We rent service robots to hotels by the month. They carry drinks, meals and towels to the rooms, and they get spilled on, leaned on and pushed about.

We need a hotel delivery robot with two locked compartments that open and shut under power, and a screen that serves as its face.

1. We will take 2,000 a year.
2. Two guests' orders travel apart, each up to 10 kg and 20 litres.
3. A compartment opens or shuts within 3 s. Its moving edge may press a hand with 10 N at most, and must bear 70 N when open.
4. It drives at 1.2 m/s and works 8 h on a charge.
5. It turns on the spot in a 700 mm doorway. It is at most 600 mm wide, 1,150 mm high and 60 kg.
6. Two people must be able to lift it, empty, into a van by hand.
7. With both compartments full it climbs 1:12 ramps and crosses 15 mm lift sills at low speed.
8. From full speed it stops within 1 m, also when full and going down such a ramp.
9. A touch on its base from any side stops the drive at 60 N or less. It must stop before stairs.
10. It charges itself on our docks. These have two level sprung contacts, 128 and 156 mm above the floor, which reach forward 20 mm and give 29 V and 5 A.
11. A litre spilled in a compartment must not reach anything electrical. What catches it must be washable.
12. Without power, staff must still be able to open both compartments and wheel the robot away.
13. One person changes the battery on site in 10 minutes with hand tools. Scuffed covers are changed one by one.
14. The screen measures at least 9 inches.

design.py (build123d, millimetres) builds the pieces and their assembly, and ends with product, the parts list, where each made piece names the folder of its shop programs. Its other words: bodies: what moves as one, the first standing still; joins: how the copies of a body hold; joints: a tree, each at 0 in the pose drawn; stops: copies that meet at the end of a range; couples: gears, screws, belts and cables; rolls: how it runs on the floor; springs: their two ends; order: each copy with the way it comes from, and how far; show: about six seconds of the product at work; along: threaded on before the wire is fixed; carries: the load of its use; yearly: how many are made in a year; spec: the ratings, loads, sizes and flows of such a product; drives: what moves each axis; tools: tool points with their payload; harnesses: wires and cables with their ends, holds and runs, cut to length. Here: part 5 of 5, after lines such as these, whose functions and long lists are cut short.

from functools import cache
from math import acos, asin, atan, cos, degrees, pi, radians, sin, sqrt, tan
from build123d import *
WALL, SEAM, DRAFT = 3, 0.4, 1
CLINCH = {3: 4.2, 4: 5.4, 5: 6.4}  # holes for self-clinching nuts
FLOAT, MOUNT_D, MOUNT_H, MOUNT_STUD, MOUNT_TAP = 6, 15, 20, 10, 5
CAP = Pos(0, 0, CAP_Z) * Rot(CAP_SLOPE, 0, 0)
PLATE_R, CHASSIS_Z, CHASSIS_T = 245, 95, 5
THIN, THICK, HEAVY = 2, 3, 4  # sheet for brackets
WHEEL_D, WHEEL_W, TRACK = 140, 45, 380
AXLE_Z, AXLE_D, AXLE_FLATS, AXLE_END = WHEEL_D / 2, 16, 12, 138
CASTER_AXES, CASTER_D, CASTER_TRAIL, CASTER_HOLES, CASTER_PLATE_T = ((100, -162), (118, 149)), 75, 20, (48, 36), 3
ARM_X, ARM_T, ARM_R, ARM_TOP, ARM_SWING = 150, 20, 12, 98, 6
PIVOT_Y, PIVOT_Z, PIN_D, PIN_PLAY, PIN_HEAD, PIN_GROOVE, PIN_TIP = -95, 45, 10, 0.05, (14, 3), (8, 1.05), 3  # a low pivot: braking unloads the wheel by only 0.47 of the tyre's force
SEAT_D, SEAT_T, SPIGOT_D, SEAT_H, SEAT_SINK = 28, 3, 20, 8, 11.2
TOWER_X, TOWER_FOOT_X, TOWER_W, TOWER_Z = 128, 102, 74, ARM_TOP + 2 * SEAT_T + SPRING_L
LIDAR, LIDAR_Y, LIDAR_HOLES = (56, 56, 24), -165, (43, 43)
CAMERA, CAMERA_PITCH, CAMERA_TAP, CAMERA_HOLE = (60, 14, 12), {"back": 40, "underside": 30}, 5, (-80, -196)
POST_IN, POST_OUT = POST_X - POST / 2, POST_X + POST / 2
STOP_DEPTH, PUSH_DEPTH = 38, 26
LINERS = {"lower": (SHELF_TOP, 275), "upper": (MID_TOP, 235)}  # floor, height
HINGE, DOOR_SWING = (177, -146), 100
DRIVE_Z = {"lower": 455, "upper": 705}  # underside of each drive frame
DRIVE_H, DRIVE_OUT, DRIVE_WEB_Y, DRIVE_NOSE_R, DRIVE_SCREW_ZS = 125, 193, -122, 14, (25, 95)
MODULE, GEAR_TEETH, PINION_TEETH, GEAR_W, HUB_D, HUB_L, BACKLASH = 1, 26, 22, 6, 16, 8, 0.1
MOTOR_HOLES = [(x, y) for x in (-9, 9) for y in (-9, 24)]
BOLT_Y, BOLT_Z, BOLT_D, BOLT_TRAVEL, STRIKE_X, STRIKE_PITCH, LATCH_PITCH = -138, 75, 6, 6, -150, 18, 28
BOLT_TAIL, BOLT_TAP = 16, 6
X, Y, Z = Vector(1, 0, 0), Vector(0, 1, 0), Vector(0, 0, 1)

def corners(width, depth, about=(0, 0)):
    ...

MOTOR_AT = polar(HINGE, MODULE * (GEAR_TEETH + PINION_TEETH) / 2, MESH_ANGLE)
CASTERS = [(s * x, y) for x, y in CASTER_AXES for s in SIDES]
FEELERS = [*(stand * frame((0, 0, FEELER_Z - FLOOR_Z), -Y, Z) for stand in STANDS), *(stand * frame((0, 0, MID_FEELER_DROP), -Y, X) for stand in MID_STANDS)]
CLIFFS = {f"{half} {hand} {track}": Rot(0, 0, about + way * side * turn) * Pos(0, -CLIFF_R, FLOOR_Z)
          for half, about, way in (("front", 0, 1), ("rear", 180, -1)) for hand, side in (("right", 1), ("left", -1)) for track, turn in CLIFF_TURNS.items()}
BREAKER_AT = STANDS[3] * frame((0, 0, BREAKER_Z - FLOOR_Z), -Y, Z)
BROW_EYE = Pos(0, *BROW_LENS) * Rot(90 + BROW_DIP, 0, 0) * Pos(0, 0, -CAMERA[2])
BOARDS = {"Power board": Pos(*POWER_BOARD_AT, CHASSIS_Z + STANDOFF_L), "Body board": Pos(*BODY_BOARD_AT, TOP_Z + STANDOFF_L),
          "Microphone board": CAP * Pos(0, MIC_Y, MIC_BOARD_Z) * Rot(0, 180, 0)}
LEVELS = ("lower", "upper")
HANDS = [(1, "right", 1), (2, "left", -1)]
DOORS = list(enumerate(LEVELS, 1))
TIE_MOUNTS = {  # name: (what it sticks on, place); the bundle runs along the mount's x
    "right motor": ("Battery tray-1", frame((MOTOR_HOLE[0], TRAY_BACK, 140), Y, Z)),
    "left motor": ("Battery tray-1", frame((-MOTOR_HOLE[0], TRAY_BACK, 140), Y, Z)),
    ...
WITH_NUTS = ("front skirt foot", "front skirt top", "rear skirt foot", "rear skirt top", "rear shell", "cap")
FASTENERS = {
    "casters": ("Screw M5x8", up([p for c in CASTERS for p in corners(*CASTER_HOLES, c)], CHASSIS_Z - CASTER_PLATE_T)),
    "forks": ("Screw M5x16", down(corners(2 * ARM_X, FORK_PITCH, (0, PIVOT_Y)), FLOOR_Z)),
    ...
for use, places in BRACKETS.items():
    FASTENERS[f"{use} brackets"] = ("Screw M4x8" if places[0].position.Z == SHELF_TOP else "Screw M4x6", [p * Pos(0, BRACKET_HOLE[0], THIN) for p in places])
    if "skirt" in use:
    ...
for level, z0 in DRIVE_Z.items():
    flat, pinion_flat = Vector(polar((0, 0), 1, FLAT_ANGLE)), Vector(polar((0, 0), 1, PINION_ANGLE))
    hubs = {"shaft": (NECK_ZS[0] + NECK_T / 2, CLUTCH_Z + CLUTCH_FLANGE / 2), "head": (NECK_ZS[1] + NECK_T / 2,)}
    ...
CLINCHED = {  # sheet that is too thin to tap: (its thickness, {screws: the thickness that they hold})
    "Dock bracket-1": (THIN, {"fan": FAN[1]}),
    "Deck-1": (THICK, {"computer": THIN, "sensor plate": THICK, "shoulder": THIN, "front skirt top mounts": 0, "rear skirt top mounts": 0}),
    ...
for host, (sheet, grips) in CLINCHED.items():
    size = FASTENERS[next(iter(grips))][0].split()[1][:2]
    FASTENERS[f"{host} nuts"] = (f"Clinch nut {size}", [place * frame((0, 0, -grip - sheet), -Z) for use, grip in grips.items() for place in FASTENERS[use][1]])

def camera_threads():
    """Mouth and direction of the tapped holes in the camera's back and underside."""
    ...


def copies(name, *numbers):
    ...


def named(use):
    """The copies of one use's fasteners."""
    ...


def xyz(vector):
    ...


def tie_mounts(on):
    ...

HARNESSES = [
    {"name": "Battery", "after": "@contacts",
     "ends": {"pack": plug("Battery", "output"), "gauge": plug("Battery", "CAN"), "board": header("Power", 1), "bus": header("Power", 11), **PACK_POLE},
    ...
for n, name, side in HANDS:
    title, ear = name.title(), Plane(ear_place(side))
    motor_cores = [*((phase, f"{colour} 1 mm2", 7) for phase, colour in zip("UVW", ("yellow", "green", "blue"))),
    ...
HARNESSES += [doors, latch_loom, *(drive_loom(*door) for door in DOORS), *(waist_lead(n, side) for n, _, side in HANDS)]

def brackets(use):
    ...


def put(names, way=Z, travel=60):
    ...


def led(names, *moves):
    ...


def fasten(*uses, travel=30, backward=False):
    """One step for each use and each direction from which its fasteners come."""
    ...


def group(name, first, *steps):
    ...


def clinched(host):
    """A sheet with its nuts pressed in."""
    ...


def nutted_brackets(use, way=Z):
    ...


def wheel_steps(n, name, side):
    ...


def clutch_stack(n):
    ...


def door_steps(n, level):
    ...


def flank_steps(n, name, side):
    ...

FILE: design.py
FOUR = (1, 2, 3, 4)
CAP_UP, CAP_BACK = Plane(CAP).z_dir, Plane(CAP).y_dir

ORDER = [
    {"put": ["Chassis-1"]}, *fasten("power standoffs", "driver standoffs", "battery standoffs", backward=True),
    put(copies("Chassis grommet", *FOUR) + copies("Droop stop", 1, 2) + copies("Cliff sensor", *range(1, len(CLIFFS) + 1)) + tie_mounts("Chassis-1")), put("Long light-3", -Z),
    *fasten("cliff sensors", "front skirt foot mounts", "rear skirt foot mounts"), *nutted_brackets("front skirt foot"), *nutted_brackets("rear skirt foot"),
    *(put([f"Caster {part}-{n}" for part in ("plate", "fork", "wheel")], -Z) for n in FOUR), *fasten("casters"),
    *(step for n in (1, 2) for step in (group(f"fork {n}", f"Pivot fork-{n}", put(named("fork pins")[2 * n - 2:2 * n])), put(f"@fork {n}", -Z, 100))), *fasten("forks"),
    *(step for hand in HANDS for step in wheel_steps(*hand)), *fasten("towers"), put(tie_mounts("Spring tower-2"), X),
    clinched("Battery tray-1"), put("@Battery tray-1 with nuts", Z, 120), *fasten("battery tray"), put(tie_mounts("Battery tray-1")[:2], Y), put(tie_mounts("Battery tray-1")[2:], Z, 120),
    put("Battery-1", -Y, 270), put("Battery pad-1"), put("Battery pad-2", -Y), put("Battery strap-1", -Y, 270), *fasten("strap"),
    put("Servo driver-1"), *fasten("driver"), put("Power board-1"), *fasten("power board"),
    *(step for n in FOUR for step in (group(f"stand {n}", f"Switch stand-{n}", put(named("stand nuts")[2 * n - 2:2 * n], Z, 110)), put(f"@stand {n}"))),
    *fasten("stand washers", "stands"), put(copies("Middle stand", 1, 2), -Z), *fasten("middle stands"),
    *(put(f"Bumper switch-{n}", Plane(place).z_dir) for n, place in enumerate(FEELERS, 1)), put("Breaker-1", Plane(BREAKER_AT).z_dir),
    *(group(f"bar {n}", f"Contact bar-{n}", put(named("studs")[2 * n - 2:2 * n], Y)) for n in (1, 2)),
    clinched("Dock bracket-1"),
    group("contacts", "Contact block-1", put("@bar 1", Y), put("@bar 2", Y), *fasten("stud nuts", "lug nuts", travel=40),
          put("@Dock bracket-1 with nuts", -Y), *fasten("contact block"), put("Fan-1", -Y), *fasten("fan")),
    put("@contacts", Z, 120), *fasten("dock bracket"),
    put(copies("Base pillar", *FOUR)), *fasten("pillar feet"),
    group("sensors", "Sensor plate-1", put(["Lidar-1", "Depth camera-1"]), *fasten("lidar", "base camera")),
    group("deck", "Deck-1", *fasten("Deck-1 nuts"), put(copies("Neck pillar", *FOUR) + copies("Neck grommet", 1, 2)),
          *fasten("neck feet", "front skirt top mounts", "rear skirt top mounts"), *nutted_brackets("front skirt top", -Z), *nutted_brackets("rear skirt top", -Z),
          put(tie_mounts("Deck-1"), -Z), put("@sensors", -Z, 80), *fasten("sensor plate"), put("Computer-1", -Z), *fasten("computer")),
    put("@deck", Z, 100), *fasten("pillar heads"),
    group("front skirt", "Front skirt-1", put("Bumper strip-1", -Y, 270)),
    put("@front skirt", -Y, 280), *fasten("front skirt foot", "front skirt top", travel=40), put("Hatch-1", -Y), *fasten("hatch"),
    put("Shoulder-1", Z, 120), *fasten("shoulder", travel=70),
    group("frame", "Bottom shelf-1", *fasten("Bottom shelf-1 nuts"), put(copies("Post", *FOUR) + ["Neck grommet-3"]), *fasten("post feet"), put("Body tray-1", -Z), *fasten("body tray")),
    put("@frame"), *fasten("neck heads", "shelf pins"),
    *(put(named(use), Z, 270) for use in ("shelf nuts", "lower flank nuts", "upper flank nuts")),
    clinched("Middle shelf-1"), put("@Middle shelf-1 with nuts", Z, 280), *fasten("shelf washers", "middle shelf"),
    *(step for n, name, side in HANDS for step in (group(f"{name} ear bracket", f"Ear bracket-{n}", put(copies("Ear pin", 2 * n - 1, 2 * n), side * X)), put(f"@{name} ear bracket", side * X))),
    *fasten("ear brackets", travel=40),
    *(step for _, level in DOORS for step in (put(f"{level.title()} liner-1", -Y, 430), *fasten(f"{level} liner", travel=310))),
    led(copies("Spill tray", 1, 2), 5 * Z, -430 * Y),
    *(step for plate in copies("Latch plate", 1, 2) for step in (clinched(plate), put(f"@{plate} with nuts", Y, 360))),
    *fasten("lower latch plate", "upper latch plate"), put(copies("Door seal", 1, 2), -Y),
    *nutted_brackets("rear shell"),
    group("brow camera", "Camera bracket-1", put("Depth camera-2", Plane(BROW_EYE).z_dir), *fasten("brow camera")),
    group("top", "Top plate-1", *fasten("body standoffs", backward=True), *fasten("Top plate-1 nuts"),
          put(copies("Top grommet", *FOUR) + copies("Keeper", 1, 2) + tie_mounts("Top plate-1")), put("@brow camera"), *fasten("keepers", "camera bracket"),
          *nutted_brackets("cap"),
          put(["Stop button-1", *copies("Push button", 1, 2)], Y), put(["Stop button nut-1", *copies("Push button nut", 1, 2)], -Y), put("Body board-1"), *fasten("body board")),
    put("@top"), *fasten("post heads"),
    put("Sill-1", -Y, 100), *fasten("sill"),
    put("Waist rail-1", -Y), *fasten("waist rail"), put(copies("Waist light", 1, 2), -Y), put(copies("Front lens", 1, 2), -Y), put("Badge-1", -Y),
    group("brow", "Brow-1", put("Window-1", -Y), put(brackets("brow"), Y), *fasten("brow")), put("@brow", -Y), *fasten("brow brackets"),
    *(step for door in DOORS for step in door_steps(*door)),
    *(step for hand in HANDS for step in flank_steps(*hand)), *fasten("lower flanks", "upper flanks"),
    led(named("flank tabs"), 30 * Z, -100 * Y),  # through the lower doorway, with its door wide open
    put("Flank lens-1", X), put("Flank lens-2", -X),
    group("cap", "Cap-1", put("Screen gasket-1", -CAP_UP),
          put(["Touchscreen-1", "Microphone board-1", *copies("Speaker", 1, 2), *copies("Aerial", 1, 2, 3)], -CAP_UP), *fasten("screen", "microphones"),
          put(copies("Cap rail", 1, 2), -CAP_UP), *fasten("cap rails")),
    led("@cap", 9 * CAP_BACK, 100 * Z), *fasten("cap", travel=120),
    put("Rear shell-1", Y, 100), *fasten("rear shell", "rear shell top"),
    group("rear skirt", "Rear skirt-1", put("Bumper strip-2", Y, 270)), put("@rear skirt", Y, 280), *fasten("rear skirt foot", "rear skirt top", travel=40),  # last, once the trunk is plugged in
]

CREAM, RED, BLACK, GLOW, ZINC, POWDER = "#ebe1c9 paint", "#7a2030 paint", "black plastic", "#20d0ff plastic", "zinc steel", "dark grey paint"
MADE = {
    ("ABS", CREAM): ["Front skirt", "Rear skirt", "Hatch", "Shoulder", "Body tray", "Upper flank right", "Upper flank left", "Rear shell", "Brow", "Waist rail", "Lower door", "Upper door", "Ear"],
    ("ABS", RED): ["Lower flank right", "Lower flank left", "Sill"],
    ("ABS", "light grey plastic"): ["Lower liner", "Upper liner", "Lower door panel", "Upper door panel", "Gear guard"],
    ("PC-ABS", "#101012 plastic"): ["Cap", "Badge"],
    ("PA6-GF30 V0", BLACK): ["Contact block"],
    ("acetal (POM)", BLACK): ["Switch flag"],
    ("PC", GLOW): ["Front lens", "Flank lens", "Ear lens"],
    ("acrylic", "#4a3f3c plastic"): ["Window"],
    ("acrylic", "#1478ff plastic"): ["Ear insert"],
    ("foam", "black foam"): ["Door seal", "Battery pad", "Screen gasket"],
    ("TPE", "grey plastic"): ["Spill tray"],
    ("mild steel S235", POWDER): ["Chassis", "Deck", "Bottom shelf"],
    ("structural steel S355", ZINC): ["Axle clamp", "Gooseneck", "Spring tower", "Drive frame"],  # the cold-forming grade S355MC
    ("steel DC01", ZINC): ["Sensor plate", "Battery tray", "Battery strap", "Dock bracket", "Middle shelf", "Top plate", "Shell bracket", "Latch plate", "Strike", "Cap rail", "Keeper",
                           "Switch stand", "Camera bracket", "Middle stand"],
    ("stainless steel 304", "stainless steel"): ["Thrust washer"],
    ("brass C260", "nickel"): ["Contact bar"],
    ("aluminium 6061-T6", "aluminium"): ["Suspension arm", "Spring seat", "Base pillar", "Neck pillar", "Ear bracket"],
    ("aluminium 6063-T6", "aluminium"): ["Post", "Pivot fork"],
    ("stainless steel 303", "stainless steel"): ["Pivot pin", "Clutch hub"],
    ("alloy steel 42CrMo4", "blackened steel"): ["Door shaft"],  # from quenched and tempered bar
    ("brass C360", "brass"): ["Door gear"],
    ("steel C45", "blackened steel"): ["Door pinion"],
    ("spring steel", "blackened steel"): ["Spring"],
    ("FR4", "green plastic"): list(BOARDS),
}


def bought(name, grams, finish=BLACK, material="ABS", threads=()):
    """threads: (d, pitch, from, to) of its tapped holes."""
    return {"bought": name, "grams": grams, "finish": finish, "material": material,
            **({"threads": [{"male": False, "d": d, "pitch": pitch, "from": a, "to": b} for d, pitch, a, b in threads]} if threads else {})}


HUB_MOTOR = "servo hub motor 5.5 inch, 24 V 150 W, 5 N m, magnetic encoder 1024 lines, IP65"
CASTER_UNIT = "swivel caster 75 mm, polyurethane wheel, 500 N"
GEARMOTOR = "DC motor 370 with worm gear 500:1, 24 V 5 W, 8 rpm, 1.6 N m, self-locking"
SOLENOID = "solenoid bolt 24 V 0.4 A, 6 mm stroke, spring return, with bolt-out contact and M3 tail"
DOOR_BEARING = "flanged ball bearing F608-2Z, 8 x 22 x 7"
STOP_BUTTON = "emergency stop switch 22 mm, twist release, 2 NC, 24 V 3 A"
PUSH_BUTTON = "push button switch 16 mm, 1 NO, 24 V 1 A"

BOUGHT = {
    "Hub motor stator": bought(HUB_MOTOR, 1400, "steel", "steel"), "Hub motor wheel": bought(HUB_MOTOR, 1600, "black paint", "aluminium"),
    "Caster plate": bought(CASTER_UNIT, 110, ZINC, "steel"), "Caster fork": bought(CASTER_UNIT, 130, ZINC, "steel"), "Caster wheel": bought(CASTER_UNIT, 90, "grey plastic", "PA6"),
    "Door motor": bought(GEARMOTOR, 160, ZINC, "zinc", [(3, 0.5, (x, y, 0), (x, y, -8)) for x, y in MOTOR_HOLES]), "Door motor shaft": bought(GEARMOTOR, 10, "steel", "steel"),
    "Latch": bought(SOLENOID, 38, ZINC, "steel"), "Latch bolt": bought(SOLENOID, 8, "steel", "steel", [(3, 0.5, (0, 0, BOLT_TAIL), (0, 0, BOLT_TAIL - BOLT_TAP))]),
    "Bearing outer ring": bought(DOOR_BEARING, 9, "steel", "bearing steel"), "Bearing inner ring": bought(DOOR_BEARING, 4, "steel", "bearing steel"),
    "Clutch lining": bought("friction washer 22 x 12.2 x 1", 0.5, "brown plastic", "phenolic laminate"),
    "Disc spring": bought("disc spring DIN 2093 C25, 25 x 12.2 x 0.7, free height 1.6", 2, "blackened steel", "spring steel"),
    "End switch": bought("slotted optical switch 3.3 V with locating peg and leads", 2),
    "Pivot bush": bought("flanged plain bush 10 x 12 x 10", 4, "bronze", "sintered bronze"),
    "Bump stop": bought("stepped rubber buffer 19 x 40 with M5 insert", 12, "black rubber", "rubber", [(5, 0.8, (0, 0, 0), (0, 0, -8))]),
    "Battery": bought("LiFePO4 battery pack 25.6 V 20 Ah with protection board (BMS), thermistor and charge gauge on CAN", 5600, "#2b5fa8 plastic"),
    "Servo driver": bought("two-channel hub servo driver 24 V, 15 A a channel, separate logic supply, enable input, dynamic brake by its transistors, CAN with terminator", 420, "black paint", "aluminium"),
    "Computer": bought("fanless navigation computer 12 V 18 W with CAN and inertial unit", 620, "aluminium", "aluminium"),
    "Lidar": bought("2D lidar 5 V 2 W, 25 m, USB", 170, threads=[(3, 0.5, (x, y, 0), (x, y, 7)) for x, y in corners(*LIDAR_HOLES)]),
    "Depth camera": bought("depth camera module 5 V 2 W, 68 x 46 degrees, USB-C", 20, "black paint", "aluminium", [(3, 0.5, xyz(at), xyz(at + way * CAMERA_TAP)) for at, way in camera_threads()]),
    "Cliff sensor": bought("infrared cliff sensor 3.3 V with leads, trips beyond 140 mm", 4),
    "Bumper switch": bought("snap-in plunger switch, 1 NC, 24 V 1 A, opens at 1 mm of 8 mm travel", 6),
    "Skirt mount": bought("rubber bobbin mount 15 x 20, M4 stud and M4 insert, 45 Shore A", 8, "black rubber", "rubber") | {"threads": [
        {"male": True, "d": 4, "pitch": 0.7, "from": (0, 0, 0), "to": (0, 0, -MOUNT_STUD)}, {"male": False, "d": 4, "pitch": 0.7, "from": (0, 0, MOUNT_H), "to": (0, 0, MOUNT_H - MOUNT_TAP)}]},
    "Fan": bought("fan 60 x 15, 12 V 1.2 W", 40),
    "Breaker": bought("two-pole rocker switch with circuit breaker 32 V 16 A", 33, material="PA6"),
    "Stop button": bought(STOP_BUTTON, 40, "red plastic") | {"threads": [{"male": True, "d": 22, "pitch": 1, "from": (0, 0, -1), "to": (0, 0, -STOP_DEPTH)}]},
    "Stop button nut": bought("panel nut M22 x 1", 2, threads=[(22, 1, (0, 0, 0), (0, 0, 5))]),
    "Push button": bought(PUSH_BUTTON, 15, "stainless steel", "stainless steel") | {"threads": [{"male": True, "d": 16, "pitch": 1, "from": (0, 0, -1), "to": (0, 0, -PUSH_DEPTH)}]},
    "Push button nut": bought("panel nut M16 x 1", 3, "nickel", "brass", [(16, 1, (0, 0, 0), (0, 0, 3))]),
    "Touchscreen": bought("10.1 inch touch computer 1280 x 800, 12 V 15 W, with amplifier, WLAN, 4G and 900 MHz radio", 720, "#1d4f96 paint", "aluminium"),
    "Speaker": bought("speaker 64 mm, 4 ohm 10 W", 65, material="steel"),
    "Aerial": bought("self-adhesive film aerial with U.FL lead", 2),
    "Waist light": bought("LED strip WS2812B 5 V, 60 a metre, 8 lamps, with lead and plug", 3, "white plastic", "PET"),
    "Long light": bought("LED strip WS2812B 5 V, 60 a metre, 7 lamps", 3, "white plastic", "PET"),
    "Ear light": bought("LED strip WS2812B 5 V, 60 a metre, 5 lamps", 2, "white plastic", "PET"),
    "Bumper strip": bought("self-adhesive rub strip 13 x 1 x 800", 20, "#123f9c plastic", "PVC"),
    **{f"{name} grommet": bought(f"snap-in cable grommet 26 / 22 for {t} mm plate", 1, material="PA6") for name, t in (("Chassis", CHASSIS_T), ("Neck", THICK), ("Top", THIN))},
    "Tie mount": bought("self-adhesive cable tie mount 12 x 12", 0.5, "white plastic"),
    "Slot nut": bought("T-slot nut M4 with spring ball, for slot 6", 2, ZINC, "steel", [(4, 0.7, (0, 0, -1), (0, 0, 3.2))]),
    "Fork pin": bought("spring pin ISO 8752, 4 x 16", 1, "blackened steel", "spring steel"),
    "Shelf pin": bought("spring pin ISO 8752, 3 x 18", 0.6, "blackened steel", "spring steel"),
    **{name: {"bought": size} for name, size in {
        "Ear pin": "ISO2338 10x60", "Shaft clip": "DIN6799 6", "Sunk screw M5x12": "ISO10642 M5x12", "Short standoff": "STANDOFF M4x8", "Tall standoff": "STANDOFF M4x28",
        "Droop stop": "FOOT 12x3", "Circlip": "DIN6799 8", "Cap screw M6x20": "ISO4762 M6x20", "Sunk screw M5x20": "ISO10642 M5x20", "Set screw": "ISO4026 M4x5",
        "Stud": "STUD M4x15", "Nut": "ISO4032 M4", "Standoff": "STANDOFF M3x12", "Cap screw M5x8": "ISO4762 M5x8", "Clutch nut": "ISO4035 M12x1", "Washer": "ISO7089 M4",
        **{f"Clinch nut M{d}": f"CLINCH M{d}" for d in CLINCH}}.items()},
    **{name: {"bought": name.replace("Screw", "ISO7380").replace("Tapping screw ", "TAPPING 3.5x")} for name, _ in FASTENERS.values() if name.startswith(("Screw", "Tapping"))},
}

bodies, joints, joins, stops, couples, drives, springs = {"frame": ["Chassis-1"]}, [], [], [], [], [], []
for n, name, side in HANDS:
    bodies[f"{name} arm"] = [*(f"{piece}-{n}" for piece in ("Suspension arm", "Hub motor stator", "Axle clamp", "Spring seat")), *copies("Pivot bush", 2 * n - 1, 2 * n),
                             *named(f"{name} clamp"), *named(f"{name} seat")]
    bodies[f"{name} wheel"] = [f"Hub motor wheel-{n}"]
    joints += [{"name": f"{name} suspension", "type": "hinge", "on": "frame", "moves": f"{name} arm", "at": [side * ARM_X, PIVOT_Y, PIVOT_Z], "axis": [1, 0, 0], "range": [-ARM_SWING, ARM_SWING]},
               {"name": f"{name} wheel", "type": "hinge", "on": f"{name} arm", "moves": f"{name} wheel", "at": [side * TRACK / 2, 0, AXLE_Z], "axis": [1, 0, 0]}]
    stops += [{"joint": f"{name} suspension", "at": -ARM_SWING, "between": [f"Suspension arm-{n}", f"Droop stop-{n}"]},
              {"joint": f"{name} suspension", "at": ARM_SWING, "between": [f"Suspension arm-{n}", f"Bump stop-{n}"]}]
    springs += [{"copy": f"Spring-{n}", "from": [f"{name} arm", [side * ARM_X, 0, ARM_TOP + SEAT_T]], "to": ["frame", [side * ARM_X, 0, TOWER_Z - SEAT_T]]}]
    drives += [{"joint": f"{name} wheel", "by": [f"Hub motor stator-{n}", f"Hub motor wheel-{n}"], "rated": 5, "peak": 9, "speed": 984}]  # 1.2 m/s
    joins += [*([f"Pivot bush-{k}", f"Suspension arm-{n}", "press"] for k in (2 * n - 1, 2 * n)), *([pin, f"Ear bracket-{n}", "press"] for pin in copies("Ear pin", 2 * n - 1, 2 * n)),
              *([f"Flank lens-{n}", f"{level.title()} flank {name}-1", "snap"] for level in LEVELS),
              *([f"{piece}-{n}", on, "glue"] for piece, on in (
                  ("Droop stop", "Chassis-1"), ("Ear lens", f"Ear-{n}"), ("Ear insert", f"Ear-{n}"), ("Ear light", f"Upper flank {name}-1"), ("Long light", f"Upper flank {name}-1"),
                  ("Front lens", "Waist rail-1"), ("Waist light", "Waist rail-1"), ("Speaker", "Cap-1")))]
for n, (x, y) in enumerate(CASTERS, 1):
    bodies |= {f"caster {n}": [f"Caster fork-{n}"], f"caster wheel {n}": [f"Caster wheel-{n}"]}
    joints += [{"name": f"caster swivel {n}", "type": "hinge", "on": "frame", "moves": f"caster {n}", "at": [x, y, CHASSIS_Z - 10], "axis": [0, 0, 1]},
               {"name": f"caster wheel {n}", "type": "hinge", "on": f"caster {n}", "moves": f"caster wheel {n}", "at": [x, y + CASTER_TRAIL, CASTER_D / 2], "axis": [1, 0, 0]}]
for n, level in DOORS:
    z0, title, pair = DRIVE_Z[level], level.title(), (2 * n - 1, 2 * n)
    bodies[f"{level} door"] = [f"{title} door-1", f"{title} door panel-1", *(f"{piece}-{n}" for piece in ("Strike", "Door shaft", "Shaft clip", "Switch flag")),
                               f"Clutch hub-{n}", *clutch_stack(n),  # the gear slips on the hub under a hand
                               *(copy for piece in ("Gooseneck", "Bearing inner ring") for copy in copies(piece, *pair)),
                               *(copy for use in ("shaft", "head", "dog", "flag", "door panel", "strike", "goosenecks") for copy in named(f"{level} {use}"))]
    bodies[f"{level} pinion"] = [f"Door motor shaft-{n}", f"Door pinion-{n}", *named(f"{level} pinion")]
    bodies[f"{level} bolt"] = [f"Latch bolt-{n}"]
    joints += [{"name": f"{level} latch", "type": "slide", "on": "frame", "moves": f"{level} bolt", "at": [-POST_IN, BOLT_Y, z0 + BOLT_Z], "axis": [-1, 0, 0], "range": [0, BOLT_TRAVEL]},
               {"name": f"{level} door", "type": "hinge", "on": "frame", "moves": f"{level} door", "at": [*HINGE, z0 + DRIVE_H / 2], "axis": [0, 0, 1], "range": [0, DOOR_SWING],
                "after": {f"{level} latch": BOLT_TRAVEL}},
               {"name": f"{level} pinion", "type": "hinge", "on": "frame", "moves": f"{level} pinion", "at": [*MOTOR_AT, z0 + DRIVE_H], "axis": [0, 0, 1]}]
    couples += [{"follows": f"{level} pinion", "drive": f"{level} door", "ratio": -GEAR_TEETH / PINION_TEETH, "between": [f"Door pinion-{n}", f"Door gear-{n}"]}]
    stops += [{"joint": f"{level} door", "at": 0, "between": [f"{title} door-1", f"Door seal-{n}"]},
              {"joint": f"{level} door", "at": DOOR_SWING, "between": [*named(f"{level} dog"), f"Drive frame-{n}"]},
              *({"joint": f"{level} latch", "at": at, "between": [f"Latch bolt-{n}", f"Latch-{n}"]} for at in (0, BOLT_TRAVEL))]
    drives += [{"joint": f"{level} door", "by": [f"Door motor-{n}", f"Door motor shaft-{n}"], "rated": 1.8, "peak": 2.3, "speed": 40},  # the clutch sets the peak: 7 N at the free edge
               {"joint": f"{level} latch", "by": [f"Latch-{n}", f"Latch bolt-{n}"], "rated": 3, "peak": 6, "speed": 60}]
    joins += [*([f"Bearing outer ring-{k}", f"Drive frame-{n}", "press"] for k in pair),  # a transition fit, kept home by the shaft's clip and the flag
              [f"Switch flag-{n}", f"Door shaft-{n}", "press"], [f"Spill tray-{n}", f"{title} liner-1", "rests"], [f"{title} door panel-1", f"{title} door-1", "glue"], [f"Door seal-{n}", f"{title} liner-1", "glue"]]
joins += [*([copy, on, "press"] for use, on in (("power", "Chassis-1"), ("driver", "Chassis-1"), ("battery", "Chassis-1"), ("body", "Top plate-1")) for copy in named(f"{use} standoffs")),
          *([pin, f"Post-{n}", "press"] for n, pin in enumerate(named("shelf pins"), 1)),
          *([pin, on, "press"] for k, pin in enumerate(named("fork pins")) for on in (f"Pivot fork-{k // 2 + 1}", "Chassis-1")),
          *([copy, f"Contact bar-{k // 2 + 1}", "press"] for k, copy in enumerate(named("studs"))),
          *([nut, bracket, "press"] for use in WITH_NUTS for nut, bracket in zip(named(f"{use} nuts"), brackets(use))),
          *([nut, f"Switch stand-{k // 2 + 1}", "press"] for k, nut in enumerate(named("stand nuts"))),
          *([nut, host, "press"] for host in CLINCHED for nut in named(f"{host} nuts")),
          *([f"{name} grommet-{n}", on, "snap"] for name, on, numbers in (
              ("Chassis", "Chassis-1", FOUR), ("Neck", "Deck-1", (1, 2)), ("Neck", "Bottom shelf-1", (3,)), ("Top", "Top plate-1", FOUR)) for n in numbers),
          *([f"Bumper switch-{n}", stand, "snap"] for n, stand in enumerate(copies("Switch stand", *FOUR) + copies("Middle stand", 1, 2), 1)),
          *([pad, "Battery-1", "glue"] for pad in copies("Battery pad", 1, 2)),
          *([f"Tie mount-{n}", on, "glue"] for n, (on, _) in enumerate(TIE_MOUNTS.values(), 1)),
          *([copy, "Cap-1", "glue"] for copy in copies("Aerial", 1, 2, 3)),
          ["Bumper strip-1", "Front skirt-1", "glue"], ["Bumper strip-2", "Rear skirt-1", "glue"], ["Long light-3", "Chassis-1", "glue"],
          ["Screen gasket-1", "Cap-1", "glue"], ["Window-1", "Brow-1", "glue"], ["Badge-1", "Waist rail-1", "glue"], ["Breaker-1", "Switch stand-4", "snap"]]

product = {
    "name": "Hotel delivery robot",
    "yearly": 2000,
    "pieces": {name: {"folder": name.lower().replace(" ", "_"), "material": material, "finish": finish} for (material, finish), names in MADE.items() for name in names} | BOUGHT,
    "bodies": bodies, "joins": joins, "joints": joints, "stops": stops, "couples": couples, "springs": springs, "drives": drives,
    "rolls": {"along": [0, -1, 0], "wheels": [*([f"{name} wheel", f"Hub motor wheel-{n}"] for n, name, _ in HANDS), *([f"caster wheel {n}", f"Caster wheel-{n}"] for n in FOUR)]},
    "tools": [{"on": f"{level.title()} liner-1", "at": [0, 0, LINERS[level][0] + WALL], "payload_kg": 10} for level in LEVELS],
    "carries": [{"on": [f"{level.title()} liner-1"], "newtons": 100} for level in LEVELS],
    "harnesses": HARNESSES,
    "order": ORDER,
    "show": [{"move": {"roll": 500}, "seconds": 1.5}, {"light": True, "seconds": 0.3},
             {"move": {"upper latch": BOLT_TRAVEL, "lower latch": BOLT_TRAVEL}, "seconds": 0.2},
             {"move": {"upper door": DOOR_SWING, "lower door": DOOR_SWING}, "seconds": 2.5},
             {"move": {"upper door": 0, "lower door": 0}, "seconds": 2.5},
             {"move": {"upper latch": 0, "lower latch": 0}, "seconds": 0.2}, {"move": {"roll": 0}, "seconds": 1.5}],
    "spec": {"size": [520, 520, 1005], "grams": 56000, "volts": 25.6, "watts": 60, "run_hours": 8,
             "loads": [{"joint": f"{level} door", "newtons": 70} for level in LEVELS]},  # a harder push on an open door turns the robot on its tyres
}
